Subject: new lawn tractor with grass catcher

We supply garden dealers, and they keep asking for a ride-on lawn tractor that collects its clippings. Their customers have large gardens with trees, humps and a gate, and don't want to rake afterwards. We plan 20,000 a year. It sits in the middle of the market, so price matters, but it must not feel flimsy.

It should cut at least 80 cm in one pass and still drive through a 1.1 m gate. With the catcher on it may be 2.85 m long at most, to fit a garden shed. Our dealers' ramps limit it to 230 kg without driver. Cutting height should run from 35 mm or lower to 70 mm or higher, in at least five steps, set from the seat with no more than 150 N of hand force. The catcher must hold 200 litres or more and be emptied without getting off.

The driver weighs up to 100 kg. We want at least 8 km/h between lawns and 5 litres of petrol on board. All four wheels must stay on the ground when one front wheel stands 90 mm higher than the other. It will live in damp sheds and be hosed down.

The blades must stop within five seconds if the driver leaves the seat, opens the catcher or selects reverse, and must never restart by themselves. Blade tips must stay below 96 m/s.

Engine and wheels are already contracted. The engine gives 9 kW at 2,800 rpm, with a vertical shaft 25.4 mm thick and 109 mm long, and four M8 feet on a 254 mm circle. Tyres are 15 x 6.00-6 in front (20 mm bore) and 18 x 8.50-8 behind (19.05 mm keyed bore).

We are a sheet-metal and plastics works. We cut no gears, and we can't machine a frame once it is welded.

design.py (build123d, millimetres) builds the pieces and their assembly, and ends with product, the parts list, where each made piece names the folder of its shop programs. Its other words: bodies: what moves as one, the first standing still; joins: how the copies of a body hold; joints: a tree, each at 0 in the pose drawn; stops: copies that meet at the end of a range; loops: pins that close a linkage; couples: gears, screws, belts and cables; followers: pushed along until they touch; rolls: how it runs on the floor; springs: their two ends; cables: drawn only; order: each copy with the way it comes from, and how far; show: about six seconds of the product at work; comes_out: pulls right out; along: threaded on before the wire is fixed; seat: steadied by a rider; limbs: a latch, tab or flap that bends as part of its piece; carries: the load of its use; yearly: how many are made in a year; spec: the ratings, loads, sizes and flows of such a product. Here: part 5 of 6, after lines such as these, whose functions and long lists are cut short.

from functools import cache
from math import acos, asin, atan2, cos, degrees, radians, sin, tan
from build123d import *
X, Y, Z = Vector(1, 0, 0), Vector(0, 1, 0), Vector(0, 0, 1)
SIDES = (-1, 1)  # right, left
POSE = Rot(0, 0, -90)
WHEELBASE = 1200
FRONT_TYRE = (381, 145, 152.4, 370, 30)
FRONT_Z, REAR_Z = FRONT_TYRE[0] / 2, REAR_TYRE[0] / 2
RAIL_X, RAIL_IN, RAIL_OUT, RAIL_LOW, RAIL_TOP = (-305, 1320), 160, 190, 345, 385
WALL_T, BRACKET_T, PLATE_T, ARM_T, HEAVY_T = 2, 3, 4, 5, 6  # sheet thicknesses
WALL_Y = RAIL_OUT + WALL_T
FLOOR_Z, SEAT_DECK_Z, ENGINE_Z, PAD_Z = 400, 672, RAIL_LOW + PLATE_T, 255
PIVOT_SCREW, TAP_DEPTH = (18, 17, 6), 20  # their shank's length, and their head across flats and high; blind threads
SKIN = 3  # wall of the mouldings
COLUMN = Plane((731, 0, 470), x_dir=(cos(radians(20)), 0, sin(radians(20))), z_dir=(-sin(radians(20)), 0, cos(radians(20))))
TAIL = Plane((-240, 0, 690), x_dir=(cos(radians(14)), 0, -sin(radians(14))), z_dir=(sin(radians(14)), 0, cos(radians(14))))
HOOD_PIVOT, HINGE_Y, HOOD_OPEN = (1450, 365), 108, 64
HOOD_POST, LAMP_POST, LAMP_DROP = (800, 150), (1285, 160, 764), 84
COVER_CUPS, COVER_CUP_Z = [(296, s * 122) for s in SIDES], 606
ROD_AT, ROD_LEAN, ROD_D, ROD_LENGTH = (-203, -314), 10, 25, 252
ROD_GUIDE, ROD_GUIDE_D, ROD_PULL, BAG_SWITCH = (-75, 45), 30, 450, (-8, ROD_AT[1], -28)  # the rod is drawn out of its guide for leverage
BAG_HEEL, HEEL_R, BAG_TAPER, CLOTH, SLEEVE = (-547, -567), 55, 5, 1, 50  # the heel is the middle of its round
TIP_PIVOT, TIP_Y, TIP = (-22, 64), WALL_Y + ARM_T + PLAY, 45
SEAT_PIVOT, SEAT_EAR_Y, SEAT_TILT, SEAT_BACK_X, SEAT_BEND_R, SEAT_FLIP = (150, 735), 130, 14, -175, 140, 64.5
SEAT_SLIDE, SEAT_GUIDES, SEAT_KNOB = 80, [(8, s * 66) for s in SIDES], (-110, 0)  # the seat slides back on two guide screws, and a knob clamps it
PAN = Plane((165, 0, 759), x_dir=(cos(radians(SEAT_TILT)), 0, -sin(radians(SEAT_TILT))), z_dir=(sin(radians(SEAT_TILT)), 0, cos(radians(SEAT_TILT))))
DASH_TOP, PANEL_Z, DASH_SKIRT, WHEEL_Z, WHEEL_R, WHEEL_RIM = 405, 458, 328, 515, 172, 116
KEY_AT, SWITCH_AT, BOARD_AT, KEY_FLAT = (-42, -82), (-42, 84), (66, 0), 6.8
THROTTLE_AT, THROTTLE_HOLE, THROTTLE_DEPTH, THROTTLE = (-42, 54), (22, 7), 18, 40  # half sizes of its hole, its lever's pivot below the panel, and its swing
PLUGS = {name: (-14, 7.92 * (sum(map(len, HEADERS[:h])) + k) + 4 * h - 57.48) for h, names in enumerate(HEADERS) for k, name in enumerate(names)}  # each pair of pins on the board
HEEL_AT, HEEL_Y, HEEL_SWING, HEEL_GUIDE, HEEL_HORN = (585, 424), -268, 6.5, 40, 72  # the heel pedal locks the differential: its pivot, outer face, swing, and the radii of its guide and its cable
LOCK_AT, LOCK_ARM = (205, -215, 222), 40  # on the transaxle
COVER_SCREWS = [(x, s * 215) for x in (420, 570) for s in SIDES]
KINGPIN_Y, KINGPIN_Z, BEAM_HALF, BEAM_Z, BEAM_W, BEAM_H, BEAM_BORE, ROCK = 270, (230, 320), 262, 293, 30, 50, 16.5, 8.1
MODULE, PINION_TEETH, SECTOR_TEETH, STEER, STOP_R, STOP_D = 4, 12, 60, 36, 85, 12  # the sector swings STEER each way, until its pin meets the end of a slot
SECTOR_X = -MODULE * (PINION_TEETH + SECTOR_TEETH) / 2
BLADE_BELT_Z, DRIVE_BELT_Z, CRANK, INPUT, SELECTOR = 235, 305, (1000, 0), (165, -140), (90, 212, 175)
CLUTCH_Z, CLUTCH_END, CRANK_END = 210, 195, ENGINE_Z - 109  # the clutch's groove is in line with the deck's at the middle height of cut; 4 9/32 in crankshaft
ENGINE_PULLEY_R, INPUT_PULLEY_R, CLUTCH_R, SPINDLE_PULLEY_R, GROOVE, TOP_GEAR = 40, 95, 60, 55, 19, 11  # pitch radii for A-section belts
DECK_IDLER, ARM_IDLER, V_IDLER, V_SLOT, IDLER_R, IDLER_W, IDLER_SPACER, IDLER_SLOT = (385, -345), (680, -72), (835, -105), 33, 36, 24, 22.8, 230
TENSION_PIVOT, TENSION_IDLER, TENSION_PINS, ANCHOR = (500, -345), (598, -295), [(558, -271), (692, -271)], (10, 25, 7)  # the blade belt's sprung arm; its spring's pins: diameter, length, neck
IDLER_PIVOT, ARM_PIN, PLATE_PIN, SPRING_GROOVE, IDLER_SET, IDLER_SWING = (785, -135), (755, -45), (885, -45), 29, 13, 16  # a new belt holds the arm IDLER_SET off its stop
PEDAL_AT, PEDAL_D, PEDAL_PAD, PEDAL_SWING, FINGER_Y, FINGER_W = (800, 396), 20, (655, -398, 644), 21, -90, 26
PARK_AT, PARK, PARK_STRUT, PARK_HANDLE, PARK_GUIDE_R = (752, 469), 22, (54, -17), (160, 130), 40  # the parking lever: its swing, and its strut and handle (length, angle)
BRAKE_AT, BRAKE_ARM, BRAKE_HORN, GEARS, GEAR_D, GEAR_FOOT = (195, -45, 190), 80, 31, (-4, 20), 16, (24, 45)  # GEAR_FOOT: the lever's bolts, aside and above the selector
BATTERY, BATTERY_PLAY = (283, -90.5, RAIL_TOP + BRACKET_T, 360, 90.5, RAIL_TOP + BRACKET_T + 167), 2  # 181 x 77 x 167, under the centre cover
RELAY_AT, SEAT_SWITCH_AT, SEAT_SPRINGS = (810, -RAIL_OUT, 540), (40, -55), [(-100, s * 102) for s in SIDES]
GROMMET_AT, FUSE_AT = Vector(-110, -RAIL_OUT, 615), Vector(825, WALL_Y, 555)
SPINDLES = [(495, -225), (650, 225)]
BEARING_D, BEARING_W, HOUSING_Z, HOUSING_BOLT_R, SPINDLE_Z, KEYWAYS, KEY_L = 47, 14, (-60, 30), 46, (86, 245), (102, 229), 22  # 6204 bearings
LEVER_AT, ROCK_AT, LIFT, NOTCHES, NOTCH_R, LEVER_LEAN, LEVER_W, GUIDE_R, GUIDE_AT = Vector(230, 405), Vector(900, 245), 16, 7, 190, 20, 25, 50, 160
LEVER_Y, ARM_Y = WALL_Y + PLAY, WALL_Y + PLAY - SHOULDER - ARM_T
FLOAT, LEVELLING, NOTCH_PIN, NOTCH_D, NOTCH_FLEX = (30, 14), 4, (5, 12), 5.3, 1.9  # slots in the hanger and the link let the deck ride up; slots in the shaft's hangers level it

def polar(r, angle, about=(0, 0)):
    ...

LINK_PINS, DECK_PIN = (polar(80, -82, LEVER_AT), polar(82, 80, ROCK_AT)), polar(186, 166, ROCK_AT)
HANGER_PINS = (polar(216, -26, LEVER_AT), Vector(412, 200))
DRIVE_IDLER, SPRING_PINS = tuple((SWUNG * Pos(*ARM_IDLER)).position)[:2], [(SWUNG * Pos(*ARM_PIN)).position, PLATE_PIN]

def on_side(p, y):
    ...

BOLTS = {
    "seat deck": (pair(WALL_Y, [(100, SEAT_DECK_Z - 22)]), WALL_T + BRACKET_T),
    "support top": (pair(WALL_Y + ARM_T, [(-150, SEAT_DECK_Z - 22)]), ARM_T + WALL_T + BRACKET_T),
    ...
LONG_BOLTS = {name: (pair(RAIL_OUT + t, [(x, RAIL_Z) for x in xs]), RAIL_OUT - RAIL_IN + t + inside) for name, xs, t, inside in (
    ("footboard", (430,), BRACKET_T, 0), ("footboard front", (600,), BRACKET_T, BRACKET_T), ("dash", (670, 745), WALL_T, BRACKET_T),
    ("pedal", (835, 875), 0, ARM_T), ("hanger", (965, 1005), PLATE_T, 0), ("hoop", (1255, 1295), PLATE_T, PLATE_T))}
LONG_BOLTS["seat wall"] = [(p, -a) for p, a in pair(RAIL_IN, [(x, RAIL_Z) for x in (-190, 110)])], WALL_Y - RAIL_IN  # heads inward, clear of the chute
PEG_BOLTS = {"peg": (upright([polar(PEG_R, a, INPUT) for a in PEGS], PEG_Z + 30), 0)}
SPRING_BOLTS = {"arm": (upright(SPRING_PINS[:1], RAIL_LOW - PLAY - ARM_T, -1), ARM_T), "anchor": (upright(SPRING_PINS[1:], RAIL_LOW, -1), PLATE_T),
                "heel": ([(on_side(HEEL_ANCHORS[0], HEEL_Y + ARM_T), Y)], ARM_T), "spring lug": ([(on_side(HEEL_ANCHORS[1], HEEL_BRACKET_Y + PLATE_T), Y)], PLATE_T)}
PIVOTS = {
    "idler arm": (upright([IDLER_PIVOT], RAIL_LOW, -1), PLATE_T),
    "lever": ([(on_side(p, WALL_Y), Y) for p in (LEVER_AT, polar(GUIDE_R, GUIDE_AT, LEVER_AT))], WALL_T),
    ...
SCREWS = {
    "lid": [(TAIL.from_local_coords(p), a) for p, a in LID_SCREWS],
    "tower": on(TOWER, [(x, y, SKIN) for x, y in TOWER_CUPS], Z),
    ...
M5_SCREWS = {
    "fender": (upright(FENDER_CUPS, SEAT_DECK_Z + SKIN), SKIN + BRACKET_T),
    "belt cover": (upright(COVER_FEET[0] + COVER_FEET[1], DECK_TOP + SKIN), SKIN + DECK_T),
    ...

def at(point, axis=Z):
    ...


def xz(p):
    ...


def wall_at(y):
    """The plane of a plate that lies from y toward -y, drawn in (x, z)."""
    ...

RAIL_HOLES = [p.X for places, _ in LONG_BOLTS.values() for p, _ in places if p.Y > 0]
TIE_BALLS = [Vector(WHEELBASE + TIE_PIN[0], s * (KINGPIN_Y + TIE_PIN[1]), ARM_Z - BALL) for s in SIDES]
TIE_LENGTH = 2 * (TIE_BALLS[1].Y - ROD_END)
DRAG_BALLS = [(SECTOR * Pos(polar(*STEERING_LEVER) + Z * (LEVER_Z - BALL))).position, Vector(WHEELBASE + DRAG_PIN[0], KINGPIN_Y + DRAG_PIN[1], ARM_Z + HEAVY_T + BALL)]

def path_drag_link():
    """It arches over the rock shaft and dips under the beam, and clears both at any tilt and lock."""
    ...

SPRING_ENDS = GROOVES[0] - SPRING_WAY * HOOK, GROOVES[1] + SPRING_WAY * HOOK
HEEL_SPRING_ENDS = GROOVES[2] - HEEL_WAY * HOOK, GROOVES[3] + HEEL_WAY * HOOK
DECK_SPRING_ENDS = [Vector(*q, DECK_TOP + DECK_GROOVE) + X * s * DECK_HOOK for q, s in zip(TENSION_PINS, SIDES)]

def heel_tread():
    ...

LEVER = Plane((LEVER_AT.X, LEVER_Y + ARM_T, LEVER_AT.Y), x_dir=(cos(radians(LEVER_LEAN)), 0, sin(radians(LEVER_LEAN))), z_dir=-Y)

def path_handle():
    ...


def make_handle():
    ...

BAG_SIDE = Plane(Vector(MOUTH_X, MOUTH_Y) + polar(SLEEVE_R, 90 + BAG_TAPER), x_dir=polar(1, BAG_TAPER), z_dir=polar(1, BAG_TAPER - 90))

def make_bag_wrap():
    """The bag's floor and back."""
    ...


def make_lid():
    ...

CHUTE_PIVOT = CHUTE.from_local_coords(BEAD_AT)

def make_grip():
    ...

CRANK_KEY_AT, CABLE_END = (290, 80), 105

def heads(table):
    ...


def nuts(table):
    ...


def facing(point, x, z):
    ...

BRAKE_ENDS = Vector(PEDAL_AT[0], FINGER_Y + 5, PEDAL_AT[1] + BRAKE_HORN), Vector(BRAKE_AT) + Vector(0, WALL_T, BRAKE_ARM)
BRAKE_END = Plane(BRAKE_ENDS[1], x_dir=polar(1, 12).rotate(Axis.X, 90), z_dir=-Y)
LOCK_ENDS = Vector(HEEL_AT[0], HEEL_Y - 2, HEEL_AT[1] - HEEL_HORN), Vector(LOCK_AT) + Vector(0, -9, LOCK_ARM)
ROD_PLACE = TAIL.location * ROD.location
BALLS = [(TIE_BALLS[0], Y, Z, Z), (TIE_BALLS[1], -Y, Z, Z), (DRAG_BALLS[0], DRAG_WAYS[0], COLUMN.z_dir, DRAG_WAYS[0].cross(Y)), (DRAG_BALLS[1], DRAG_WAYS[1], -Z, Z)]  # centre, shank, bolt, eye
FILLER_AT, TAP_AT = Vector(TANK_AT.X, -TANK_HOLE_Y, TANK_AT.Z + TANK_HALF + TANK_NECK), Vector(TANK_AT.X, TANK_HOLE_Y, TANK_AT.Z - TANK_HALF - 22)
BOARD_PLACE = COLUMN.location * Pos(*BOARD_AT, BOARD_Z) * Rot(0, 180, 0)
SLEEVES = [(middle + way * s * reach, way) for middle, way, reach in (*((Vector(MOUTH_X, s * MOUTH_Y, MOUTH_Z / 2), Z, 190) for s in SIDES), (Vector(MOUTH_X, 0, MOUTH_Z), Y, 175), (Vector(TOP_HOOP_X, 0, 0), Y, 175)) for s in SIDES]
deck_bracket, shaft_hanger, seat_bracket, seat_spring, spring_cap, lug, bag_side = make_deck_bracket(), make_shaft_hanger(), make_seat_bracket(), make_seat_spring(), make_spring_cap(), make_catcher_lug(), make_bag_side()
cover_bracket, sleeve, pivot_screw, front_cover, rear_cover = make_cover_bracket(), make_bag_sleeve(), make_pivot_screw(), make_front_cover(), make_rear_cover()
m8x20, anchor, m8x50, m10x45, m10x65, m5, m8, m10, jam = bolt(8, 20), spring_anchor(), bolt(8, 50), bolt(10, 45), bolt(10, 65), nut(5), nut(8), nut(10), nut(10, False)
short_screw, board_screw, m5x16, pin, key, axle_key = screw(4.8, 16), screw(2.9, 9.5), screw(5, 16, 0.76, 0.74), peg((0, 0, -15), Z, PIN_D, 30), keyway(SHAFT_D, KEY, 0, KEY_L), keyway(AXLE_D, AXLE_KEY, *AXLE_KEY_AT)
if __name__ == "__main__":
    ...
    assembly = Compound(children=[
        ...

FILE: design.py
        POSE * ROD_PLACE * Pos(0, 0, ROD_LENGTH - 100) * make_grip(),  # Rod grip-1
        *[POSE * TAIL.location * wall_at(y).location * lug for y in (-TIP_Y, TIP_Y + ARM_T)],  # Catcher lug
        *[POSE * TAIL.location * place * bag_side for place in (facing(Vector(BAG_SIDE.origin.X, -BAG_SIDE.origin.Y) + polar(CLOTH, -90 - BAG_TAPER), polar(1, -BAG_TAPER), polar(1, -90 - BAG_TAPER)), BAG_SIDE.location)],  # Bag side
        POSE * TAIL.location * make_bag_wrap(),  # Bag wrap-1
        *[POSE * TAIL.location * at(middle - way * (SLEEVE / 2), way) * sleeve for middle, way in SLEEVES],  # Bag sleeve
        POSE * TAIL.location * make_lid(),  # Catcher lid-1
        POSE * TAIL.location * make_handle(),  # Catcher handle-1
        *[POSE * place * pivot_screw for place in heads(PIVOTS)],  # Pivot screw
        *[POSE * place * m8x20 for place in heads(BOLTS)],  # Bolt
        *[POSE * place * m8x50 for place in heads(LONG_BOLTS)],  # Rail bolt
        *[POSE * place * m8x50 for place in heads(PEG_BOLTS)],  # Peg bolt
        *[POSE * place * anchor for place in heads(SPRING_BOLTS)],  # Spring bolt
        *[POSE * place * m8 for table in (PIVOTS, BOLTS, LONG_BOLTS, SPRING_BOLTS) for place in nuts(table)],  # Locknut
        *[POSE * place * short_screw for place in heads(SCREWS)],  # Screw
        *[POSE * place * m5x16 for place in heads(M5_SCREWS)],  # Screw M5
        *[POSE * place * m5 for place in nuts(M5_SCREWS)],  # Locknut M5
    ])

# ---------------------------------------------------------------- the product
def n(name, *numbers):
    return [f"{name}-{k}" for k in numbers or (1,)]


def one(*names):
    return [name if name[-1].isdigit() and "-" in name else name + "-1" for name in names]

def numbered_fixings():
    """For each group of fixings: (copy, its locknut or None, the way its head faces)."""
    found, counts = {}, {}
    def following(kind):
        counts[kind] = counts.get(kind, 0) + 1
        return f"{kind}-{counts[kind]}"
    for kind, table in (("Pivot screw", PIVOTS), ("Bolt", BOLTS), ("Rail bolt", LONG_BOLTS), ("Peg bolt", PEG_BOLTS), ("Spring bolt", SPRING_BOLTS), ("Screw", SCREWS), ("Screw M5", M5_SCREWS)):
        for name, entry in table.items():
            places, grip = entry if isinstance(entry, tuple) else (entry, 0)
            found[kind, name] = [(following(kind), following("Locknut M5" if kind == "Screw M5" else "Locknut") if grip else None, a) for _, a in places]
    return found


FIXINGS = numbered_fixings()


def fixings(kind, *names, only=slice(None)):
    return [c for name in names for copy, locknut, _ in FIXINGS[kind, name][only] for c in (copy, locknut) if c]


def sleeves(k):
    return n("Rail sleeve", *range((k - 1) * len(RAIL_HOLES) + 1, k * len(RAIL_HOLES) + 1))


def world(v):
    """A point or a way in the tractor's axes, as it stands."""
    return [round(c, 5) for c in (POSE * Pos(Vector(v))).position]


def put(copies, *moves, **more):
    """The moves lead from its place outward."""
    names = copies if isinstance(copies, list) else [copies] if copies[0] == "@" else one(copies)
    way = {"from": world(moves[0].normalized()), "travel": round(moves[0].length, 1)} if len(moves) == 1 else {"path": [world(m) for m in moves]} if moves else {}
    return {"put": names, **way, **more}


def fix(kind, *names, only=slice(None), head=lambda a: (), tail=lambda a: ()):
    """Each screw from its head's side, then its nut from the other; head and tail give their further moves, if they need any."""
    screw_way, nut_way = {"Pivot screw": (25, 16.5), "Rail bolt": (52, 19), "Peg bolt": (52, 0), "Spring bolt": (37, 32)}.get(kind, (21, 16.5))
    return [step for name in names for copy, locknut, a in FIXINGS[kind, name][only] for step in [put([copy], a * screw_way, *head(a)), *([put([locknut], a * -nut_way, *tail(a))] if locknut else [])]]


def group(name, *steps):
    return {"group": name, "steps": list(steps)}


def made(material, finish, *names, **more):
    return {name: {"folder": name.lower().replace(" ", "_"), "material": material, "finish": finish, **more} for name in names}


def bought(what, material, finish, grams, *names, **more):
    return {name: {"bought": what, "material": material, "finish": finish, "grams": grams, **more} for name in names}

def thread(male, d, start, way, length):
    return {"male": male, "d": d, "pitch": {5: 0.8, 8: 1.25, 10: 1.5, 12: 1.75}[d], "from": list(Vector(start)), "to": list(Vector(start) + Vector(way).normalized() * length)}


def bar_threads(male, d, points, length):
    return [thread(male, d, points[i], Vector(points[k]) - Vector(points[i]), length) for i, k in ((0, 1), (-1, -2))]


def hinge(name, on, at, axis, span=None, **more):
    return {"name": name, "type": "hinge", "on": on, "moves": name, "at": world(at), "axis": world(axis), **({"range": list(span)} if span else {}), **more}


def ball_joint(k):
    """A rod end, already in place, onto its arm."""
    a = BALLS[k - 1][2]
    spacer, screw = put(f"Ball spacer-{k}", Y * (-30 if k in (1, 3) else 30)), put(f"Ball bolt-{k}", a * 47)
    return [spacer, screw, put(f"Locknut M10-{k}", a * -20)] if k < 4 else [spacer, put("Locknut M10-4", X * 40), screw]


def link_steps(name, *ends):
    eye = lambda k: group(f"eye {k}", put(n("Rod end", k) + n("Rod end ball", k)), put(f"Jam nut-{k}", BALLS[k - 1][1] * 30))
    return group(name.lower(), put(name), *(step for k in ends for step in (eye(k), put(f"@eye {k}", BALLS[k - 1][1] * -20))))


def pulley_steps(k, half, first):
    return [group(f"pulley {k}", put(f"Pulley hub-{k}"), put(f"{half}-{first}", Z * 30), put(f"{half}-{first + 1}", Z * -40)), put(f"@pulley {k}", Z * 40), put(f"End washer-{k + 2}", Z * 10)]


def spindle_steps(k):
    bearing = lambda i: n("Bearing inner ring", i) + n("Bearing outer ring", i)
    return [group(f"spindle {k}", put(f"Spindle housing-{k}"), put(bearing(2 * k), Z * 20), put(f"Spindle-{k}", Z * -130), put(bearing(2 * k - 1), Z * -55)), put(f"@spindle {k}", Z * 100),
            *fix("Bolt", "housing", only=slice(3 * k - 3, 3 * k)), put(f"Shim-{2 * k - 1}", Z * -40), put(f"Shim-{2 * k}", Z * 40), put(f"Slinger-{k}", Z * -40), put(f"Key-{2 * k - 1}", X * 10), put(f"Key-{2 * k}", X * 10),
            put(f"Blade hub-{k}", Z * -40), put(("Right blade", "Left blade")[k - 1], Z * -20), put(f"End washer-{k}", Z * -10), *pulley_steps(k, "Spindle pulley half", 2 * k - 1)]


def corner_steps(k, s):
    """A stub axle into the beam, right (1) or left (2)."""
    return [group(f"stub {k}", put(f"Stub axle-{k}"), put(("Right steering arm", "Left steering arm")[k - 1], Z * 125), put(f"Stub collar-{k}", Y * s * 110)),
            put(f"@stub {k}", Z * -120), put(f"Washer-{2 * k - 1}", Z * 20), put(f"Spring pin-{2 * k - 1}", X * 32)]


def wheel_steps(k, s):
    return [put(n("Front rim", k) + n("Front tyre", k), Y * s * 130), put(f"Washer-{2 * k}", Y * s * 25), put(f"Spring pin-{2 * k}", X * 32), put(f"Front cover-{k}", Y * s * 40),
            put(f"Axle key-{k}", X * 10), put(n("Rear rim", k) + n("Rear tyre", k), Y * s * 160), put(f"Circlip-{k}", Y * s * 12), put(f"Rear cover-{k}", Y * s * 40)]


def wire(d, colour, *ends):
    return {"d": d, "finish": colour, "through": [[body, world(p), world(way)] for body, p, way in ends]}


def leads(plug, *route):
    """A red and a black lead from a plug on the board."""
    return [wire(2.5, colour, *((body, Vector(p) + Y * 2 * s, way) for body, p, way in (from_plug(plug), *route))) for s, colour in zip(SIDES, (RED, "black plastic"))]


def from_plug(plug, y=0):
    return "frame", (BOARD_PLACE * Pos(*PLUGS[plug], 8)).position + Y * y, -UP


def to_switch(at, x=0):
    """Over the dash top, to a switch's tags."""
    s, rearward = 1 if at[1] > 0 else -1, -COLUMN.x_dir
    route = (((84, s * 95, 408), Y * s), ((50, s * 112, 415), rearward), ((-15, s * 104, 412), rearward), ((at[0] + x, at[1], PANEL_Z - 36), UP))
    return [("frame", COLUMN.from_local_coords(p), way) for p, way in route]


S235, S355, DC01, BLACK, RED, ZINC, DARK = "mild steel S235", "structural steel S355", "steel DC01", "black paint", "#c0281e plastic", "zinc steel", "dark grey plastic"
UP, BACK, ROD_WAY, ROD_ACROSS, HANDS = COLUMN.z_dir, -TAIL.x_dir, TAIL.z_dir.rotate(Axis.Y, ROD_LEAN), TAIL.x_dir.rotate(Axis.Y, ROD_LEAN), ((1, -1), (2, 1))
BEARING = "ball bearing 6204-2RS, 20 x 47 x 14, sealed on both sides"
ENGINE = "petrol engine 420 cc, governed to 9 kW at 2800 rpm, vertical shaft 25.4 x 109 mm, 254 mm bolt circle, magneto with kill lead, automatic choke, 12 V starter, regulated charging lead"
TRANSAXLE, V_PULLEY = "transaxle, 5 speeds and reverse, 11 to 1 in top, with locking differential, detents, neutral and reverse switches and disc brake with return spring", "V idler pulley, A section, 80 mm, with ball bearing"
CLUTCH, IDLER, ROD_EYE = "electromagnetic blade clutch and brake 12 V 45 W, bore 25.4 mm", "flat idler pulley 62 mm with ball bearing", "male rod end M10, right-hand, bore 10"
POLES = [Vector(BATTERY[3] - 14, y, BATTERY[5] + 7) for y in (BATTERY[4] - 18, BATTERY[1] + 18)]
STUDS = [Vector(RELAY_AT) + Vector(x, 61, 0) for x in (-11, 11)]
LOCK = [s * STEER * SECTOR_TEETH / PINION_TEETH for s in SIDES]  # the steering wheel from lock to lock
LOOPS = n("Bag sleeve", *range(1, len(SLEEVES) + 1))
SKIRT = ("Hood nose", "Right hood side", "Left hood side")
STARTER, (EARTH, CHARGE, MAGNETO) = (CRANK[0] - 99, -128, 470), [(CRANK[0] - 100, 0, z) for z in (440, 470, 500)]
LOOM, FORWARD = [("frame", COLUMN.from_local_coords((84, -60, 365)), -UP), ("frame", (712, -70, 600), -Z)], ("frame", (790, -60, 520), X)
REARWARD = [("frame", p, -X) for p in ((640, -135, 462), (520, -140, 455), (380, -140, 480))]
TO_SEAT, FUSE_TAGS = ("frame", (240, -130, 570), -X), [FUSE_AT + Vector(x, -36, 0) for x in (-3, 3)]

product = {
    "name": "Rear-collecting lawn tractor, 92 cm",
    "yearly": 20000,
    "pieces": {
        **made(S355, BLACK, "Rail", "Engine plate", "Axle cheek", "Axle bracket", "Axle beam", "Right dash side", "Left dash side", "Shelf", "Seat deck", "Seat pan",
               "Catcher support", "Catcher lug", "Mouth hoop", "Top hoop", "Floor bow", "Catcher stay", "Tipping rod", "Rod guide"),
        **made(S235, BLACK, "Rail sleeve", "Chute hook", "Deck baffle", "Steering plate", "Guard hoop", "Hoop plate", "Hinge strip", "Hood hinge", "Kingpin tube", "Shaft hanger", "Outlet roof", "Outlet ramp", "Deck brace", "Deck bracket",
               "Deck lug", "Heel bracket", "Spring lug", "Idler bracket", "Seat bracket", "Seat plate", "Rod arm", "Anchor pad"),
        **{name: entry for hand, s in (("Right", -1), ("Left", 1)) for name, entry in made(S235, BLACK, f"{hand} footboard", threads=[thread(False, 5, (x, y, FLOOR_Z), -Z, BRACKET_T) for x, y in COVER_SCREWS if y * s > 0]).items()},
        **made(DC01, BLACK, "Battery tray", threads=[thread(False, 5, q - a * WALL_T, -a, BRACKET_T) for q, a in M5_SCREWS["strap"][0]]),
        **made(S235, BLACK, "Cover bracket", threads=[thread(False, 5, (COVER_CUPS[0][0], 0, COVER_CUP_Z), -Z, BRACKET_T)]),
        **made(DC01, BLACK, "Dash top", "Right seat wall", "Left seat wall", "Rear plate", "Deck shell"),
        **made(DC01, ZINC, "Battery strap", "Belt guide", "Slinger", "Spindle pulley half", "Input pulley half"),
        **made("stainless steel 430", "steel", "Heat shield"),
        **made(S235, ZINC, "Pivot sleeve", "Stub collar", "Ball spacer", "Idler spacer", "Idler arm", "Pedal bearing", "Parking lever", "Pulley hub", "Belt keeper", "Belt peg", "Tension arm", "Tension hub", "Lift arm", "Lift crank", "Lift link", "Deck hanger"),
        **made(S355, ZINC, "Stub axle", "Right steering arm", "Left steering arm", "Sector", "Sector hub", "Sector shaft", "Steering lever", "Stop pin", "Column", "Pedal", "Heel pedal", "Pedal finger", "Parking horn", "Rock shaft", "Notch plate", "Gear lever", "Gear foot"),
        **made(S355, BLACK, "Footboard bar", threads=[thread(False, 5, (0, q.Y, 0), Z, FLOOR_Z - BRACKET_T - RAIL_TOP) for q, _ in M5_SCREWS["belt guide"][0]]),
        **made(S355, ZINC, "Drag link", threads=bar_threads(False, 10, path_drag_link()[0], TAP_DEPTH)),
        **made(S235, ZINC, "Tie rod", threads=bar_threads(False, 10, [(0, 0, 0), (0, 0, TIE_LENGTH)], TAP_DEPTH)),
        **made("alloy steel 42CrMo4", ZINC, "Lift lever"),
        **made(S235, BLACK, "Catcher handle", threads=bar_threads(False, 8, path_handle()[0], TAP_DEPTH)),
        **made("steel C45", "blackened steel", "Spindle", threads=bar_threads(False, 8, [(0, 0, z) for z in SPINDLE_Z], TAP_DEPTH)),
        **made("bolt steel 23MnB4", ZINC, "Pivot screw", threads=[thread(True, 8, (0, 0, -18), Z, 16.7)]),
        **made("sintered steel", "blackened steel", "Pinion", "Blade hub"),
        **made("alloy steel 42CrMo4", BLACK, "Right blade", "Left blade"),
        **made("aluminium A380", "aluminium", "Spindle housing"),
        **made("spring steel", "blackened steel", "Idler spring", "Heel spring", "Deck spring", "Seat spring"),
        **made("PP", RED, "Upper hood", "Fender shell"),
        **made("PP", DARK, "Hood nose", "Right hood side", "Left hood side", "Centre cover", "Tower cover", "Dashboard", "Catcher lid", "Chute", "Right belt cover", "Left belt cover"),
        **made("PP", "black plastic", "Right grille", "Left grille"),
        **made("PC", "clear", "Right lens", "Left lens"),
        **made("PP", "light grey plastic", "Front cover", "Rear cover"),
        **made("PP-GF30", "black plastic", "Steering wheel"),
        **made("PA6", "black plastic", "Column bush"),
        **made("HDPE", "white plastic", "Tank"),
        **made("rubber EPDM", "black rubber", "Right mat", "Left mat", "Pedal pad", "Heel pad", "Lever grip", "Rod grip", "Spring cap"),
        **made("foam", DARK, "Seat"),  # self-skinning polyurethane
        **made("fabric", "#4a4d50 plastic", "Bag side", "Bag wrap", "Bag sleeve"),
        **made("FR4", "green plastic", "Interlock board"),
        **{name: {"bought": size} for name, size in {
            "Bolt": "ISO4017 M8x20", "Rail bolt": "ISO4017 M8x50", "Peg bolt": "ISO4017 M8x50", "Ball bolt": "ISO4017 M10x45", "Tension bolt": "ISO4017 M10x45", "Crank bolt": "ISO4017 M10x70", "Idler bolt": "ISO4017 M10x65", "Axle bolt": "ISO4017 M12x55", "Locknut": "ISO7040 M8",
            "Locknut M10": "ISO7040 M10", "Locknut M12": "ISO7040 M12", "Jam nut": "ISO4032 M10", "Screw": "TAPPING 4.8x16", "Screw M5": "ISO7045 M5x16", "Locknut M5": "ISO7040 M5", "Board screw": "TAPPING 2.9x9.5",
            "Washer": "ISO7089 M20"}.items()},
        **bought("slotted spring pin ISO 8752 6 x 30", "spring steel", "blackened steel", 5, "Spring pin"),
        **bought("grooved pin ISO 8740 5 x 12, hardened", "steel", "blackened steel", 2, "Notch pin"),
        **bought("grooved pin with neck DIN 1469 10 x 25", "steel", "steel", 14, "Anchor pin"),
        **bought(BEARING, "bearing steel", "steel", 30, "Bearing inner ring"),
        **bought(BEARING, "bearing steel", "steel", 76, "Bearing outer ring"),
        **bought("thick washer 10.5 x 34 x 4", "steel", ZINC, 25, "Thick washer"),
        **bought("NBR grommet, bore 45, hole 56, sheet 2", "rubber", "black rubber", 18, "Tank grommet"),
        **bought("NBR grommet, bore 13, hole 20, sheet 4", "rubber", "black rubber", 4, "Stay grommet"),
        **bought("self-adhesive foam rubber strip 20 x 150", "foam", "black rubber", 2, "Battery pad"),
        **bought("cable end with eye, 400 N overload spring and M6 adjuster", "steel", ZINC, 70, "Brake cable end"),
        **bought("push-in rubber grommet, bore 8, hole 12, sheet 2", "rubber", "black rubber", 1, "Grommet"),
        **bought("thick washer 8.4 x 30 x 4", "steel", ZINC, 20, "End washer"),
        **bought("spring anchor M8 x 35 with a groove", "steel", ZINC, 18, "Spring bolt", threads=[thread(True, 8, (0, 0, -35), Z, 34)]),
        **bought("oil-soaked bronze bearing ISO 2795, bore 20 E7, outside 26 s7, 15 long, collar 32", "sintered bronze SINT-A50, oil-soaked", "bronze", 27, "Bush"),
        **bought("shim ring DIN 988 20 x 28 x 1", "steel", "steel", 2, "Shim"),
        **bought("external circlip DIN 471 19 x 1.2", "spring steel", "blackened steel", 2, "Circlip"),
        **bought("parallel key DIN 6885 A 6 x 6 x 22", "steel", "steel", 6, "Key"),
        **bought("parallel key 3/16 in x 60", "steel", "steel", 10, "Axle key"),
        **bought("parallel key 1/4 in x 90", "steel", "steel", 28, "Crank key"),
        **bought(ROD_EYE, "steel", ZINC, 55, "Rod end", threads=[thread(True, 10, (48, 0, 0), -X, 29)]),
        **bought(ROD_EYE, "bearing steel", "chrome", 17, "Rod end ball"),
        **bought("turf wheel 15 x 6.00-6 with bushes, bore 20", "steel", "light grey paint", 1500, "Front rim"),
        **bought("turf wheel 15 x 6.00-6 with bushes, bore 20", "rubber", "black rubber", 2400, "Front tyre"),
        **bought("turf wheel 18 x 8.50-8, keyed bore 19.05", "steel", "light grey paint", 2400, "Rear rim"),
        **bought("turf wheel 18 x 8.50-8, keyed bore 19.05", "rubber", "black rubber", 4300, "Rear tyre"),
        **bought(ENGINE, "aluminium", "dark grey paint", 29000, "Engine", threads=[thread(False, 8, q - Vector(CRANK), -a, 28) for name in ("engine", "keeper", "muffler") for q, a in BOLTS[name][0]]),
        **bought(ENGINE, "steel", "steel", 900, "Crankshaft", threads=[thread(False, 10, (0, 0, CRANK_END), Z, 28)]),
        **bought("V-belt pulley, A section, 80 mm, bore 25.4", "steel", ZINC, 500, "Engine pulley"),
        **bought(CLUTCH, "steel", ZINC, 2400, "Clutch rotor"),
        **bought(CLUTCH, "steel", ZINC, 1200, "Clutch coil"),
        **bought("muffler with flanged pipe for a 420 cc engine", "steel", "blackened steel", 1800, "Muffler", threads=[thread(False, 5, q - a, -a, 17) for q, a in M5_SCREWS["shield"][0]]),
        **bought(TRANSAXLE, "aluminium", "aluminium", 9000, "Transaxle", threads=[thread(False, 8, q - a * HEAVY_T, -a, 20) for q, a in BOLTS["transaxle"][0]] + [thread(False, 8, q - a * 30, -a, 24) for q, a in PEG_BOLTS["peg"][0]]),
        **bought(TRANSAXLE, "steel", "steel", 3000, "Rear axle"),
        **bought(TRANSAXLE, "steel", "steel", 300, "Input shaft", threads=[thread(False, 8, (0, 0, DRIVE_BELT_Z + 10), -Z, TAP_DEPTH)]),
        **bought(TRANSAXLE, "steel", ZINC, 120, "Selector", "Brake arm"),
        **bought(TRANSAXLE, "steel", ZINC, 65, "Lock arm"),
        **bought(IDLER, "steel", ZINC, 200, "Idler"),
        **bought(IDLER, "steel", "steel", 30, "Idler ring"),
        **bought(V_PULLEY, "steel", ZINC, 250, "V idler"),
        **bought(V_PULLEY, "steel", "steel", 30, "V idler ring"),
        **bought("V-belt A, 13 x 10, 2180 pitch length", "rubber", "black rubber", 240, "Drive belt"),
        **bought("double V-belt AA, 13 x 10, 2330 pitch length", "rubber", "black rubber", 280, "Blade belt"),
        **bought("press-on ball knob DIN 319 L 50 with tolerance ring, for a 16 mm shaft", "PA6", "black plastic", 60, "Gear knob"),
        **bought("star knob DIN 6336 50 with stud M8 x 20", "PA6", "black plastic", 40, "Seat knob", threads=[thread(True, 8, (0, 0, -20), Z, 20)]),
        **bought("hexagon weld nut DIN 929 M8", "steel", BLACK, 6, "Weld nut", threads=[thread(False, 8, (0, 0, 0), Z, 6.5)]),
        **bought("vented snap-on fuel cap 44 with NBR gasket", "HDPE", "black plastic", 30, "Tank cap"),
        **bought("push-in fuel tap 12 mm with filter, NBR seal and hose clip", "acetal", "black plastic", 20, "Fuel tap"),
        **bought("sealed lead battery 12 V 18 Ah with terminal covers", "ABS", "black plastic", 5500, "Battery"),
        **bought("starter relay 12 V 150 A with stud covers and a 25 A main fuse", "steel", ZINC, 200, "Starter relay"),
        **bought("key switch off-run-start 12 V 25 A, snap-in, with a flat", "PA6", "black plastic", 60, "Key switch"),
        **bought("snap-in throttle control with friction lever and Bowden cable", "PA6", "black plastic", 30, "Throttle control", "Throttle lever"),
        **bought("snap-in LED lens with seal, hole 5", "PC", "clear", 1, "LED lens"),
        **bought("splash-proof snap-in fuse holder with a 10 A fuse", "PA6", "black plastic", 15, "Fuse holder"),
        **bought("pull switch 12 V 10 A, three poles, snap-in", "PA6", "yellow plastic", 30, "Blade switch"),
        **bought("plunger safety switch 12 V 5 A, snap-in, long stroke, closes under a sitter", "PA6", "black plastic", 25, "Seat switch"),
        **bought("plunger safety switch 12 V 5 A, snap-in, 6 mm stroke", "PA6", "black plastic", 15, "Catcher switch"),
        **bought("lamp 12 V 10 W with reflector and bracket", "steel", "chrome", 60, "Lamp")},
    "bodies": {
        "frame": n("Rail"),
        "beam": n("Axle beam") + n("Kingpin tube", 1, 2) + n("Bush", 1, 2, 3, 4),
        **{f"{hand} stub": one(f"Stub axle-{k}", f"Stub collar-{k}", f"{hand.title()} steering arm") + n("Washer", 2 * k - 1, 2 * k) + n("Spring pin", 2 * k - 1, 2 * k)
           + [c for name in ("Rod end ball", "Ball spacer", "Ball bolt", "Locknut M10") for c in n(name, *{k, 3 * k - 2})] for k, hand in ((1, "right"), (2, "left"))},
        **{f"{hand} wheel": one(f"Front rim-{k}", f"Front tyre-{k}", f"Front cover-{k}") for k, hand in ((1, "right"), (2, "left"))},
        "tie rod": n("Tie rod") + n("Rod end", 1, 2) + n("Jam nut", 1, 2),
        "drag link": n("Drag link") + n("Rod end", 3, 4) + n("Jam nut", 3, 4),
        "sector": one("Sector", "Stop pin", "Sector hub", "Sector shaft", "Steering lever", "Spring pin-11", "Rod end ball-3", "Ball spacer-3", "Ball bolt-3", "Locknut M10-3"),
        "column": one("Column", "Pinion", "Steering wheel") + n("Washer", 5) + n("Spring pin", 5, 6, 7, 8),
        "crank": one("Crankshaft", "Crank key", "Engine pulley", "Clutch rotor", "Thick washer", "Crank bolt"),
        "input": one("Input shaft", "Pulley hub-3", "Key-5", "End washer-5") + n("Input pulley half", 1, 2) + fixings("Bolt", "input"),
        "rear axle": n("Rear axle") + [c for name in ("Rear rim", "Rear tyre", "Rear cover", "Axle key", "Circlip") for c in n(name, 1, 2)],
        "gear lever": one("Selector", "Gear lever", "Gear foot", "Gear knob") + fixings("Bolt", "gear lever"),
        "brake": one("Brake arm", "Brake cable end") + fixings("Screw M5", "brake"),
        "pedal": one("Pedal", "Pedal finger", "Parking horn", "Pedal pad"),
        "heel": one("Heel pedal", "Heel pad") + fixings("Spring bolt", "heel"),
        "lock": n("Lock arm"),
        "parking": n("Parking lever"),
        "throttle": n("Throttle lever"),
        "idler arm": one("Idler arm", "Idler ring", "Idler spacer", "Idler bolt", "Locknut M10-5") + fixings("Spring bolt", "arm"),
        "drive idler": n("Idler"),
        "v idler": n("V idler"),
        "lift": one("Lift lever", "Notch pin", "Lever grip") + fixings("Pivot screw", "link rear", "hanger top"),
        "lift link": n("Lift link"),
        "rock shaft": one("Rock shaft", "Lift arm", "Lift crank") + n("Washer", 6, 7) + fixings("Pivot screw", "link front", "deck"),
        "hanger": n("Deck hanger"),
        "deck": one("Deck shell", "Deck brace", "Outlet roof", "Outlet ramp", "Deck baffle", "Deck lug", "Right belt cover", "Left belt cover", "Idler ring-2", "Idler bolt-2", "Tension bolt-2", "Anchor pin-2", "Deck spring", "Blade belt")
        + n("Deck bracket", 1, 2) + n("Idler bracket", 1, 2) + n("Idler spacer", 2, 4) + n("Locknut M10", 6, 9) + one("Thick washer-2", "Anchor pad")
        + n("Spindle housing", 1, 2) + n("Bearing outer ring", 1, 2, 3, 4) + fixings("Bolt", "housing") + fixings("Screw M5", "belt cover") + fixings("Pivot screw", "hanger foot"),
        **{f"{hand} blade": one(f"Spindle-{k}", f"Slinger-{k}", f"Blade hub-{k}", f"{hand.title()} blade", f"Pulley hub-{k}") + n("End washer", k, k + 2) + fixings("Bolt", "blade", "pulley", only=slice(k - 1, k))
           + [c for name in ("Bearing inner ring", "Shim", "Key", "Spindle pulley half") for c in n(name, 2 * k - 1, 2 * k)] for k, hand in ((1, "right"), (2, "left"))},
        "deck idler": n("Idler", 2),
        "tensioner": one("Tension arm", "Tension hub", "Anchor pin", "Idler ring-3", "Tension bolt", "Locknut M10-8"),
        "tension idler": n("Idler", 3),
        "chute": n("Chute"),
        "hood": one("Upper hood", *SKIRT, "Hood hinge", "Right grille", "Left grille", "Right lens", "Left lens") + n("Lamp", 1, 2) + fixings("Screw", "lamp", "hood side", "nose", "hinge", "cheek"),
        "seat": n("Seat plate"),
        "seat slide": one("Seat pan", "Seat", "Weld nut") + fixings("Pivot screw", "slide"),
        "seat knob": n("Seat knob"),
        "catcher": one("Mouth hoop", "Top hoop", "Rod guide", "Rod arm", "Bag wrap", "Catcher lid", "Catcher handle") + [c for name in ("Catcher lug", "Floor bow", "Catcher stay", "Bag side") for c in n(name, 1, 2)] + LOOPS + n("End washer", 6, 7)
        + fixings("Screw", "lid") + fixings("Bolt", "handle") + fixings("Pivot screw", "catcher"),
        "rod": one("Tipping rod", "Rod grip") + n("Spring pin", 9, 10)},
    "joins": [
        *([f"Rail-{k}", c, "weld"] for k in (1, 2) for c in one("Engine plate", "Footboard bar", "Battery tray", "Axle cheek-1", "Axle cheek-2", f"Axle bracket-{k}") + sleeves(k)),  # MAG, as are all welds in steel

        *([a.replace("#", str(k)), b.replace("#", str(k)), how] for k in (1, 2) for a, b, how in (
            ("Rear plate-1", "Chute hook-#", "weld"), ("Seat deck-1", "Cover bracket-#", "weld"), ("Deck shell-1", "Idler bracket-#", "weld"), *((f"{hoop} hoop-1", f"{bar}-#", "weld") for hoop in ("Mouth", "Top") for bar in ("Floor bow", "Catcher stay")),
            ("Guard hoop-1", "Hoop plate-#", "weld"), ("Axle beam-1", "Kingpin tube-#", "weld"), ("Stub axle-#", "Stub collar-#", "weld"), ("Deck shell-1", "Deck bracket-#", "weld"), ("Mouth hoop-1", "Catcher lug-#", "weld"),
            ("Pulley hub-3", "Input pulley half-#", "weld"), ("Front cover-#", "Front rim-#", "snap"), ("Rear cover-#", "Rear rim-#", "snap"), ("Circlip-#", "Rear axle-1", "snap"), ("Bag side-#", "Bag wrap-1", "sew"))),
        *([f"{a}-{k}", f"{b}-{(k + 1) // 2}", how] for k in (1, 2, 3, 4) for a, b, how in (
            ("Spindle pulley half", "Pulley hub", "weld"), ("Bush", "Kingpin tube", "press"), ("Spring pin", "Stub axle", "press"), ("Bearing inner ring", "Spindle", "press"), ("Bearing outer ring", "Spindle housing", "press"), ("Spring cap", "Seat spring", "press"), ("Tank grommet", "Shelf", "snap"))),
        *([f"{half}-{k}", f"{half}-{k + 1}", "weld"] for half, k in (("Spindle pulley half", 1), ("Spindle pulley half", 3), ("Input pulley half", 1))),  # a ring of spot welds, 30 apart, just inside the groove
        *([*one(a, b), "weld"] for a, b in (
            ("Stub axle-1", "Right steering arm"), ("Stub axle-2", "Left steering arm"), ("Pedal", "Pedal finger"), ("Pedal", "Parking horn"), ("Rock shaft", "Lift arm"), ("Rock shaft", "Lift crank"), ("Mouth hoop", "Top hoop"), ("Top hoop", "Rod guide"), ("Rod arm", "Rod guide"), ("Rod arm", "Mouth hoop"),
            ("Steering plate", "Kingpin tube-3"), ("Sector", "Sector hub"), ("Sector", "Stop pin"), ("Sector shaft", "Steering lever"), ("Right footboard", "Heel bracket"), ("Footboard bar", "Spring lug"), ("Seat pan", "Weld nut"), ("Gear lever", "Gear foot"), ("Tension arm", "Tension hub"), ("Tension arm", "Anchor pin"), ("Anchor pad", "Anchor pin-2"), ("Outlet roof", "Outlet ramp"),
            *(("Deck shell", b) for b in ("Deck brace", "Outlet roof", "Outlet ramp", "Deck baffle", "Deck lug", "Anchor pad")))),
        *([*one("Upper hood", b), "weld"] for b in ("Right grille", "Left grille")),  # ultrasonic spot welds through the lap, PP to PP
        *([*one(a, b), "press"] for a, b in (
            ("Bush-5", "Kingpin tube-3"), ("Bush-6", "Kingpin tube-3"), ("Bush-7", "Dash top"), ("Spring pin-11", "Sector shaft"), ("Column bush", "Steering plate"), *((c, "Column") for c in n("Spring pin", 5, 6, 7, 8)), *((c, "Tipping rod") for c in n("Spring pin", 9, 10)),
            ("Notch pin", "Lift lever"), ("Lever grip", "Lift lever"), ("Rod grip", "Tipping rod"), ("Pedal pad", "Pedal"), ("Gear knob", "Gear lever"))),
        *([*one(a, b), "snap"] for a, b in (("Key switch", "Dashboard"), ("Blade switch", "Dashboard"), ("Throttle control", "Dashboard"), ("LED lens", "Dashboard"), ("Fuse holder", "Left dash side"),
                                               ("Seat switch", "Seat deck"), ("Catcher switch", "Rear plate"), ("Grommet", "Right seat wall"),
                                               ("Stay grommet", "Engine plate"), ("Tank cap", "Tank"), ("Fuel tap", "Tank"), ("Right mat", "Right footboard"), ("Left mat", "Left footboard"))),
        *([f"Bag side-{k // 2 + 1}" if k < 4 else "Bag wrap-1", c, "sew"] for k, c in enumerate(LOOPS)), ["Seat-1", "Seat pan-1", "glue"], ["Heel pad-1", "Heel pedal-1", "glue"], *([f"Battery pad-{k}", "Battery strap-1" if k < 4 else "Battery tray-1", "glue"] for k in range(1, 6))],

    "joints": [
        hinge("crank", "frame", CRANK, -Z), hinge("input", "frame", INPUT, -Z), hinge("rear axle", "frame", (0, 0, REAR_Z), Y),
        hinge("gear lever", "frame", SELECTOR, Y, GEARS, holds_by=one("Selector", "Transaxle")),
        hinge("throttle", "frame", COLUMN.from_local_coords((*THROTTLE_AT, PANEL_Z - THROTTLE_DEPTH)), Y, (0, THROTTLE), holds_by=one("Throttle lever", "Throttle control")),
        hinge("pedal", "frame", on_side(PEDAL_AT, 0), Y, (0, PEDAL_SWING)), hinge("brake", "frame", BRAKE_AT, Y),
        hinge("heel", "frame", on_side(HEEL_AT, HEEL_Y), -Y, (0, HEEL_SWING)), hinge("lock", "frame", LOCK_AT, Y),
        hinge("parking", "frame", on_side(PARK_AT, WALL_Y), Y, (0, PARK), after={"pedal": PEDAL_SWING}, holds_by="hand"),  # once set, the pedal's horn bears on it at dead centre
        hinge("idler arm", "frame", IDLER_PIVOT, Z, (0, IDLER_SWING)), hinge("drive idler", "idler arm", DRIVE_IDLER, Z), hinge("v idler", "frame", V_IDLER, -Z),
        hinge("column", "frame", COLUMN.origin, UP, LOCK, holds_by="hand"), hinge("sector", "frame", COLUMN.from_local_coords((SECTOR_X, 0, 0)), UP),
        hinge("beam", "frame", (WHEELBASE, 0, BEAM_Z), X, (-ROCK, ROCK), holds_by="load"),
        *(j for hand, s in (("right", -1), ("left", 1)) for j in (hinge(f"{hand} stub", "beam", (WHEELBASE, s * KINGPIN_Y, 0), Z), hinge(f"{hand} wheel", f"{hand} stub", (WHEELBASE, s * FRONT_TYRE[3], FRONT_Z), Y))),
        hinge("tie rod", "left stub", TIE_BALLS[1], Z), {**hinge("drag link", "left stub", DRAG_BALLS[1], Z), "type": "ball"},
        hinge("lift", "frame", on_side(LEVER_AT, LEVER_Y), Y, (0, LIFT), after={"notch": NOTCH_FLEX}, holds_by=one("Notch pin", "Notch plate")),
        hinge("lift link", "lift", on_side(LINK_PINS[0], LEVER_Y), Y), hinge("rock shaft", "frame", on_side(ROCK_AT, 0), Y), hinge("deck", "rock shaft", on_side(DECK_PIN, 0), Y), hinge("hanger", "lift", on_side(HANGER_PINS[0], LEVER_Y), Y),  # with the pins at the loaded ends of their slots
        hinge("right blade", "deck", SPINDLES[0], -Z), hinge("left blade", "deck", SPINDLES[1], -Z), hinge("deck idler", "deck", DECK_IDLER, -Z),
        hinge("tensioner", "deck", TENSION_PIVOT, Z, (-16, 0)), hinge("tension idler", "tensioner", TENSION_IDLER, -Z), hinge("chute", "frame", CHUTE_PIVOT, Y, (-0.2, 3.6), lifts_off=True),
        hinge("hood", "frame", on_side(HOOD_PIVOT, 0), Y, (0, HOOD_OPEN)), hinge("seat", "frame", on_side(SEAT_PIVOT, 0), Y, (0, SEAT_FLIP)),  # under a sitter the seat sinks below 0 on its springs
        {**hinge("seat knob", "seat slide", PAN.from_local_coords(SEAT_KNOB), -PAN.z_dir, (0, 3600)), "type": "screw", "pitch": 1.25, "comes_out": True},
        {**hinge("seat slide", "seat", PAN.origin, -PAN.x_dir, (0, SEAT_SLIDE), after={"seat knob": 360}, holds_by=one("Seat knob", "Seat plate")), "type": "slide"},
        hinge("catcher", "frame", TAIL.from_local_coords(on_side(TIP_PIVOT, 0)), Y, (0, TIP), holds_by="hand"),
        {**hinge("rod", "catcher", ROD_PLACE.position, ROD_WAY, (0, ROD_PULL), holds_by="hand"), "type": "slide"}],
    "limbs": [{"name": "notch", "of": "Lift lever-1", "box": [[40, 185, 480], [250, 280, 850]], "at": world(LEVER.from_local_coords((0, 30, ARM_T / 2))), "axis": world(-LEVER.x_dir), "range": [0, NOTCH_FLEX], "with": one("Notch pin", "Lever grip")}],
    "stops": [{"joint": joint, "at": value, "between": one(a, b)} for joint, value, a, b in (
        ("pedal", 0, "Pedal finger", "Engine plate"), ("pedal", PEDAL_SWING, "Pedal finger", "Engine plate"), *(("parking", v, "Parking lever", FIXINGS["Pivot screw", "parking"][1][0]) for v in (0, PARK)), *(("column", v, "Stop pin", "Steering plate") for v in LOCK),
        *(("heel", v, "Heel pedal", FIXINGS["Pivot screw", "heel"][1][0]) for v in (0, HEEL_SWING)), ("beam", -ROCK, "Axle beam", "Rail-1"), ("beam", ROCK, "Axle beam", "Rail-2"), *(("lift", v, "Lift lever", FIXINGS["Pivot screw", "lever"][1][0]) for v in (0, LIFT)),
        ("hood", 0, "Upper hood", "Shelf-2"), ("hood", HOOD_OPEN, "Hood nose", "Guard hoop"), ("seat", 0, "Seat plate", "Spring cap-2"), ("seat", SEAT_FLIP, "Seat plate", "Seat bracket"),
        ("seat knob", 0, "Seat knob", "Seat plate"), *(("seat slide", v, FIXINGS["Pivot screw", "slide"][0][0], "Seat plate") for v in (0, SEAT_SLIDE)),
        *(("throttle", v, "Throttle lever", "Throttle control") for v in (0, THROTTLE)), ("catcher", 0, "Mouth hoop", "Rear plate"),  # with the bag's sleeves between them
        ("catcher", TIP, "Mouth hoop", "Catcher support-2"), ("rod", 0, "Spring pin-9", "Rod guide"), ("rod", ROD_PULL, "Spring pin-10", "Rod guide"))],
    "loops": [
        {"between": ["drag link", "sector"], "at": world(DRAG_BALLS[0]), "axis": world(UP), "type": "ball"}, {"between": ["tie rod", "right stub"], "at": world(TIE_BALLS[0]), "axis": world(Z)},
        {"between": ["lift link", "rock shaft"], "at": world(on_side(LINK_PINS[1], LEVER_Y)), "axis": world(Y)}, {"between": ["hanger", "deck"], "at": world(on_side(HANGER_PINS[1], LEVER_Y)), "axis": world(Y)}],
    "couples": [  # as in top gear, with the pedal up and the blade clutch on
        {"follows": "sector", "drive": "column", "ratio": -PINION_TEETH / SECTOR_TEETH, "between": one("Sector", "Pinion")},
        {"follows": "input", "drive": "crank", "between": one("Input pulley half", "Engine pulley"), "belt": "Drive belt-1"},
        {"follows": "drive idler", "drive": "crank", "between": one("Idler", "Engine pulley"), "belt": "Drive belt-1", "crossed": True},
        {"follows": "v idler", "drive": "crank", "between": one("V idler", "Engine pulley"), "belt": "Drive belt-1"},
        {"follows": "rear axle", "drive": "input", "ratio": 1 / TOP_GEAR, "between": one("Rear axle", "Input shaft")},  # by the gears inside the transaxle
        {"follows": "left blade", "drive": "crank", "between": one("Spindle pulley half-3", "Clutch rotor"), "belt": "Blade belt-1"},
        {"follows": "right blade", "drive": "crank", "between": one("Spindle pulley half-1", "Clutch rotor"), "belt": "Blade belt-1", "crossed": True},
        {"follows": "deck idler", "drive": "crank", "between": one("Idler-2", "Clutch rotor"), "belt": "Blade belt-1"},
        {"follows": "tension idler", "drive": "crank", "between": one("Idler-3", "Clutch rotor"), "belt": "Blade belt-1"},
        {"follows": "brake", "drive": "pedal", "ratio": BRAKE_HORN / BRAKE_ARM, "cable": True}, {"follows": "lock", "drive": "heel", "ratio": HEEL_HORN / LOCK_ARM, "cable": True}],
    "followers": [{"joint": "idler arm", "between": one("Idler arm", "Pedal finger"), "toward": -1}, {"joint": "tensioner", "between": one("Idler-3", "Blade belt"), "toward": -1},
                  {"joint": "chute", "between": one("Chute", "Outlet roof"), "toward": 1}],
    "springs": [{"copy": "Idler spring-1", "from": ["idler arm", world(SPRING_ENDS[0])], "to": ["frame", world(SPRING_ENDS[1])]},
                {"copy": "Heel spring-1", "from": ["heel", world(HEEL_SPRING_ENDS[0])], "to": ["frame", world(HEEL_SPRING_ENDS[1])]},
                {"copy": "Deck spring-1", "from": ["tensioner", world(DECK_SPRING_ENDS[0])], "to": ["deck", world(DECK_SPRING_ENDS[1])]}],
    "rolls": {"along": world(X), "wheels": [["right wheel", "Front tyre-1"], ["left wheel", "Front tyre-2"], ["rear axle", "Rear tyre-1", "Rear tyre-2"]], "driven_by": "rear axle"},
    "cables": [
        wire(4, "steel", ("pedal", BRAKE_ENDS[0], -BRAKE_END.x_dir), ("brake", BRAKE_END.from_local_coords((CABLE_END, 0, 1)), -BRAKE_END.x_dir)),  # brake cable, with a Z nipple in the pedal's horn
        wire(3, "steel", *((body, q, LOCK_ENDS[1] - LOCK_ENDS[0]) for body, q in zip(("heel", "lock"), LOCK_ENDS))),  # the lock's cable, with a Z nipple at each end
        wire(10, "black rubber", ("frame", TAP_AT - Z * 38, -Z), ("frame", (900, 130, 480), X), ("frame", (CRANK[0] + 70, 130, 480), X)),  # NBR fuel hose
        wire(5, "black plastic", ("frame", COLUMN.from_local_coords((*THROTTLE_AT, PANEL_Z - 30)), -UP), ("frame", (690, 90, 600), X - Z * 2), ("frame", (900, 135, 540), X), ("frame", (CRANK[0] + 70, 135, 540), X)),  # throttle cable
        wire(7, RED, ("frame", POLES[1], X), ("frame", (440, -125, 480), X - Z), ("frame", (560, -152, 450), X), ("frame", (660, -152, 470), X + Z), ("frame", STUDS[0], -Y)),
        wire(7, RED, ("frame", STUDS[1], Y), ("frame", STARTER, X)),
        wire(7, "black plastic", ("frame", POLES[0], X), ("frame", (440, 0, 480), X - Y - Z), ("frame", (560, -120, 450), X), ("frame", (660, -120, 462), X), ("frame", (780, -50, 510), X), ("frame", EARTH, X)),
        wire(3, RED, ("frame", STUDS[0], Y), ("frame", FUSE_TAGS[1], Y)), wire(3, RED, from_plug("supply", 2), *LOOM, ("frame", FUSE_TAGS[0], Y)), wire(3, "black plastic", from_plug("supply", -2), *LOOM, FORWARD, ("frame", EARTH, X)),
        *leads("run", *to_switch(KEY_AT, -3)), *leads("start", *to_switch(KEY_AT, 3)), *(w for plug, x in (("idle", -4), ("arm", 0), ("blades", 4)) for w in leads(plug, *to_switch(SWITCH_AT, x))),
        *leads("starter", *LOOM, ("frame", Vector(RELAY_AT) + Vector(-21, 30, 0), X)),
        *leads("seat", *LOOM, *REARWARD, TO_SEAT, ("frame", (*SEAT_SWITCH_AT, SEAT_DECK_Z - 36), Z)),
        *leads("catcher", *LOOM, *REARWARD, TO_SEAT, ("frame", (-40, -100, 610), -X), ("frame", GROMMET_AT + Y * 8, -Y), ("frame", GROMMET_AT - Y * 10, -Y), ("frame", TAIL.from_local_coords((36, *BAG_SWITCH[1:])), BACK)),
        *(w for plug, z in (("neutral", 240), ("reverse", 220)) for w in leads(plug, *LOOM, *REARWARD, ("frame", (275, -150, 450), -X - Z), ("frame", (266, -140, 370), -Z), ("frame", (272, -140, 300), -Z), ("frame", (235, -140, z), -X))),
        *leads("magneto", *LOOM, FORWARD, ("frame", MAGNETO, X)), wire(3, RED, ("frame", CHARGE, -X), ("frame", STUDS[0], -Y)),
        *leads("clutch", *LOOM, FORWARD, ("frame", (840, 55, 420), -Z), ("frame", (840, 55, 330), -Z), ("frame", (*xz(polar(68, 135, CRANK)), 276), X)),
        *(w for s in SIDES for w in leads("lamps", *LOOM, FORWARD, ("frame", (880, -175, 400), X), ("frame", (1380, -140, 410), X), ("hood", (1430, -130, 560), Z), ("hood", (LAMP_POST[0] + 14, s * LAMP_POST[1], LAMP_POST[2] - SKIN - LAMP_DROP), X)))],
    "order": [
        *(group(f"rail {k}", put(f"Rail-{k}"), put(sleeves(k), Y * s * 40)) for k, s in HANDS),
        put("Engine plate"), put(n("Axle cheek", 1, 2), Z * 60), put("@rail 1", Y * -60), put("@rail 2", Y * 60), put(n("Axle bracket", 1, 2), Z * -60), put(one("Footboard bar", "Battery tray"), Z * 30), put("Spring lug", Z * -20), put("Stay grommet", Z * 12),
        group("transaxle", put(one("Transaxle", "Rear axle", "Input shaft", "Selector", "Brake arm", "Lock arm")), put("Key-5", X * 10), *pulley_steps(3, "Input pulley half", 1), *fix("Bolt", "input"),
              put("Brake cable end", Y * -10), put(fixings("Screw M5", "brake")[:1], Y * -16.5, Z * -25, X * 100), put(fixings("Screw M5", "brake")[1:], Y * 16.5)),
        put("@transaxle", Z * -170), *fix("Bolt", "transaxle"),
        group("steering plate", put("Steering plate"), put("Kingpin tube-3", UP * -20), put("Bush-5", UP * -22), put("Bush-6", UP * 22), put("Column bush", UP * -12),
              group("sector shaft", put("Sector shaft"), put("Steering lever", UP * -12)), put("@sector shaft", UP * -130),
              group("sector", put("Sector"), put(one("Sector hub", "Stop pin"), UP * 20)), put("@sector", UP * 35), put("Spring pin-11", Y * 32)), put("@steering plate", Z * 150),
        put("Pinion", COLUMN.x_dir * 40), put("Column", UP * 60), put("Washer-5", UP * -16), put("Spring pin-5", COLUMN.x_dir * -32), put("Spring pin-6", COLUMN.x_dir * 32),
        group("idler arm", put("Idler arm"), put("Idler bolt-1", Z * 70), put("Idler spacer-1", Z * -65), put(one("Idler", "Idler ring"), Z * -45), put("Locknut M10-5", Z * -20), *fix("Spring bolt", "arm")),
        put("@idler arm", Z * -80), *fix("Pivot screw", "idler arm"), *fix("Spring bolt", "anchor"), put("Idler spring", Z * 30),
        put("Idler bolt-3", Z * 70), put("Idler spacer-3", Z * -65), put(one("V idler", "V idler ring"), Z * -45), put("Locknut M10-7", Z * -20),
        group("pedal", put("Pedal"), put("Pedal bearing-1", Y * 370), put("Pedal finger", Y * 300), put("Pedal bearing-2", Y * 55), put("Parking horn", Y * 15), put("Pedal pad", Y * 95)),
        put("@pedal", Z * 64, X * 150), *fix("Rail bolt", "pedal"),
        put("Right dash side", Y * -8, X * -60), put("Left dash side", X * -60, Y * 60), *fix("Rail bolt", "dash"), put("Parking lever", Y * 20), *fix("Pivot screw", "parking"),
        put("Right seat wall", Y * -60), put("Left seat wall", Y * 60), *fix("Rail bolt", "seat wall"), put("Notch plate", Y * -20), *fix("Bolt", "notch plate"),
        group("right footboard", put("Right footboard"), put("Heel bracket", Z * 10), put("Right mat", Z * 45), put("Heel pedal", Z * 80), put("Heel pad", heel_tread()[1].z_dir * 15), *fix("Pivot screw", "heel"),
              *fix("Spring bolt", "heel")),
        put("@right footboard", Y * -15, X * -52, Y * -250), *fix("Spring bolt", "spring lug"), put("Heel spring", Y * -20), put("Left footboard", Y * 60), *fix("Rail bolt", "footboard", "footboard front"),
        group("beam", put("Axle beam"), put("Kingpin tube-1", Y * -60), put("Kingpin tube-2", Y * 60), put(n("Bush", 1, 3), Z * -22), put(n("Bush", 2, 4), Z * 22), put("Pivot sleeve", X * 35)),
        put("@beam", Z * -100), put("Axle bolt", X * 60), put("Locknut M12-1", X * -20), *(step for k, s in HANDS for step in corner_steps(k, s)),
        link_steps("Drag link", 3, 4), put("@drag link", Y * -45, Z * -250), *ball_joint(3), *ball_joint(4),
        group("rock shaft", put("Rock shaft"), put("Lift arm", Y * -25), put("Lift crank", Y * 25), put("Washer-6", Y * -20), put("Washer-7", Y * 20)), put("@rock shaft", Z * -100),

        put("Shaft hanger-1", Y * -15), put("Shaft hanger-2", Y * 15), *fix("Rail bolt", "hanger"),
        group("lever", put("Lift lever"), put("Notch pin", Y * -10)), put("@lever", Y * 20), *fix("Pivot screw", "lever"), put("Lift link", X * -70, Z * -150),
        *fix("Pivot screw", "link rear"), *fix("Pivot screw", "link front", tail=lambda a: [X * -60, Z * -200]),
        put(one("Engine", "Crankshaft"), Z * 230), *fix("Bolt", "engine"), put("Crank key", X * 10), put("Engine pulley", Z * -145), put("Drive belt", in_place="wound"),  # both belts are worked over their pulleys' rims
        put(n("Belt keeper", 1, 2), Z * -60), *fix("Bolt", "keeper"), put(n("Belt peg", 1, 2, 3), Z * 20), *fix("Peg bolt", "peg"), put("Belt guide", Z * -100), *fix("Screw M5", "belt guide"),
        put(one("Clutch rotor", "Clutch coil"), Z * -130), put("Thick washer-1", Z * -10), put("Crank bolt", Z * -72),
        link_steps("Tie rod", 1, 2), put("@tie rod", Z * -30), *ball_joint(1), *ball_joint(2),
        put("Muffler", Y * -10, X * 200), *fix("Bolt", "muffler", head=lambda a: [Z * -38, a * 300]), put("Heat shield", X * 120), *fix("Screw M5", "shield"),
        group("hoop", put("Guard hoop"), put("Hoop plate-1", Y * -60), put("Hoop plate-2", Y * 60)), put("@hoop", X * 100), put(n("Hinge strip", 1, 2), X * 100), *fix("Rail bolt", "hoop"),
        group("deck", put("Deck shell"), put("Outlet ramp", X * -100), put("Deck baffle", Z * -110), put(one("Deck brace", "Outlet roof", "Deck lug", "Anchor pad") + n("Deck bracket", 1, 2) + n("Idler bracket", 1, 2), Z * 30), put("Anchor pin-2", Z * 20),
              *spindle_steps(1), *spindle_steps(2), *fix("Bolt", "blade", "pulley"),
              put("Locknut M10-6", polar(40, IDLER_SLOT)), put("Idler spacer-2", Z * 10), put(one("Idler-2", "Idler ring-2"), Z * 30), put("Idler bolt-2", Z * 70),
              group("tensioner", put("Tension arm"), put("Tension hub", Z * -20), put("Anchor pin-1", Z * -20), put(one("Idler-3", "Idler ring-3"), Z * 20), put("Tension bolt-1", Z * 50), put("Locknut M10-8", Z * -20)),
              put("Locknut M10-9", X * 40), put("Deck spring", Z * 30), put("@tensioner", Z * 70), put("Idler spacer-4", Z * 30), put("Thick washer-2", Z * 10), put("Tension bolt-2", Z * 50)),
        put("@deck", Z * -160), *fix("Pivot screw", "deck", head=lambda a: [X * -110, a * -350]), put("Deck hanger", Y * 10), *fix("Pivot screw", "hanger top"),
        *fix("Pivot screw", "hanger foot", tail=lambda a: [X * -80, Y * 300]), put("Blade belt", in_place="wound"),
        put("Right belt cover", Z * 78, Y * -300), put("Left belt cover", Z * 2, Y * 200), *fix("Screw M5", "belt cover", only=slice(3)), *fix("Screw M5", "belt cover", only=slice(3, 4), tail=lambda a: [Y * 60, Z * -150]),
        group("gear lever", put("Gear lever"), put("Gear foot", Y * -10)), put("@gear lever", Y * 20), *fix("Bolt", "gear lever", tail=lambda a: [Z * 50, a * 200]),
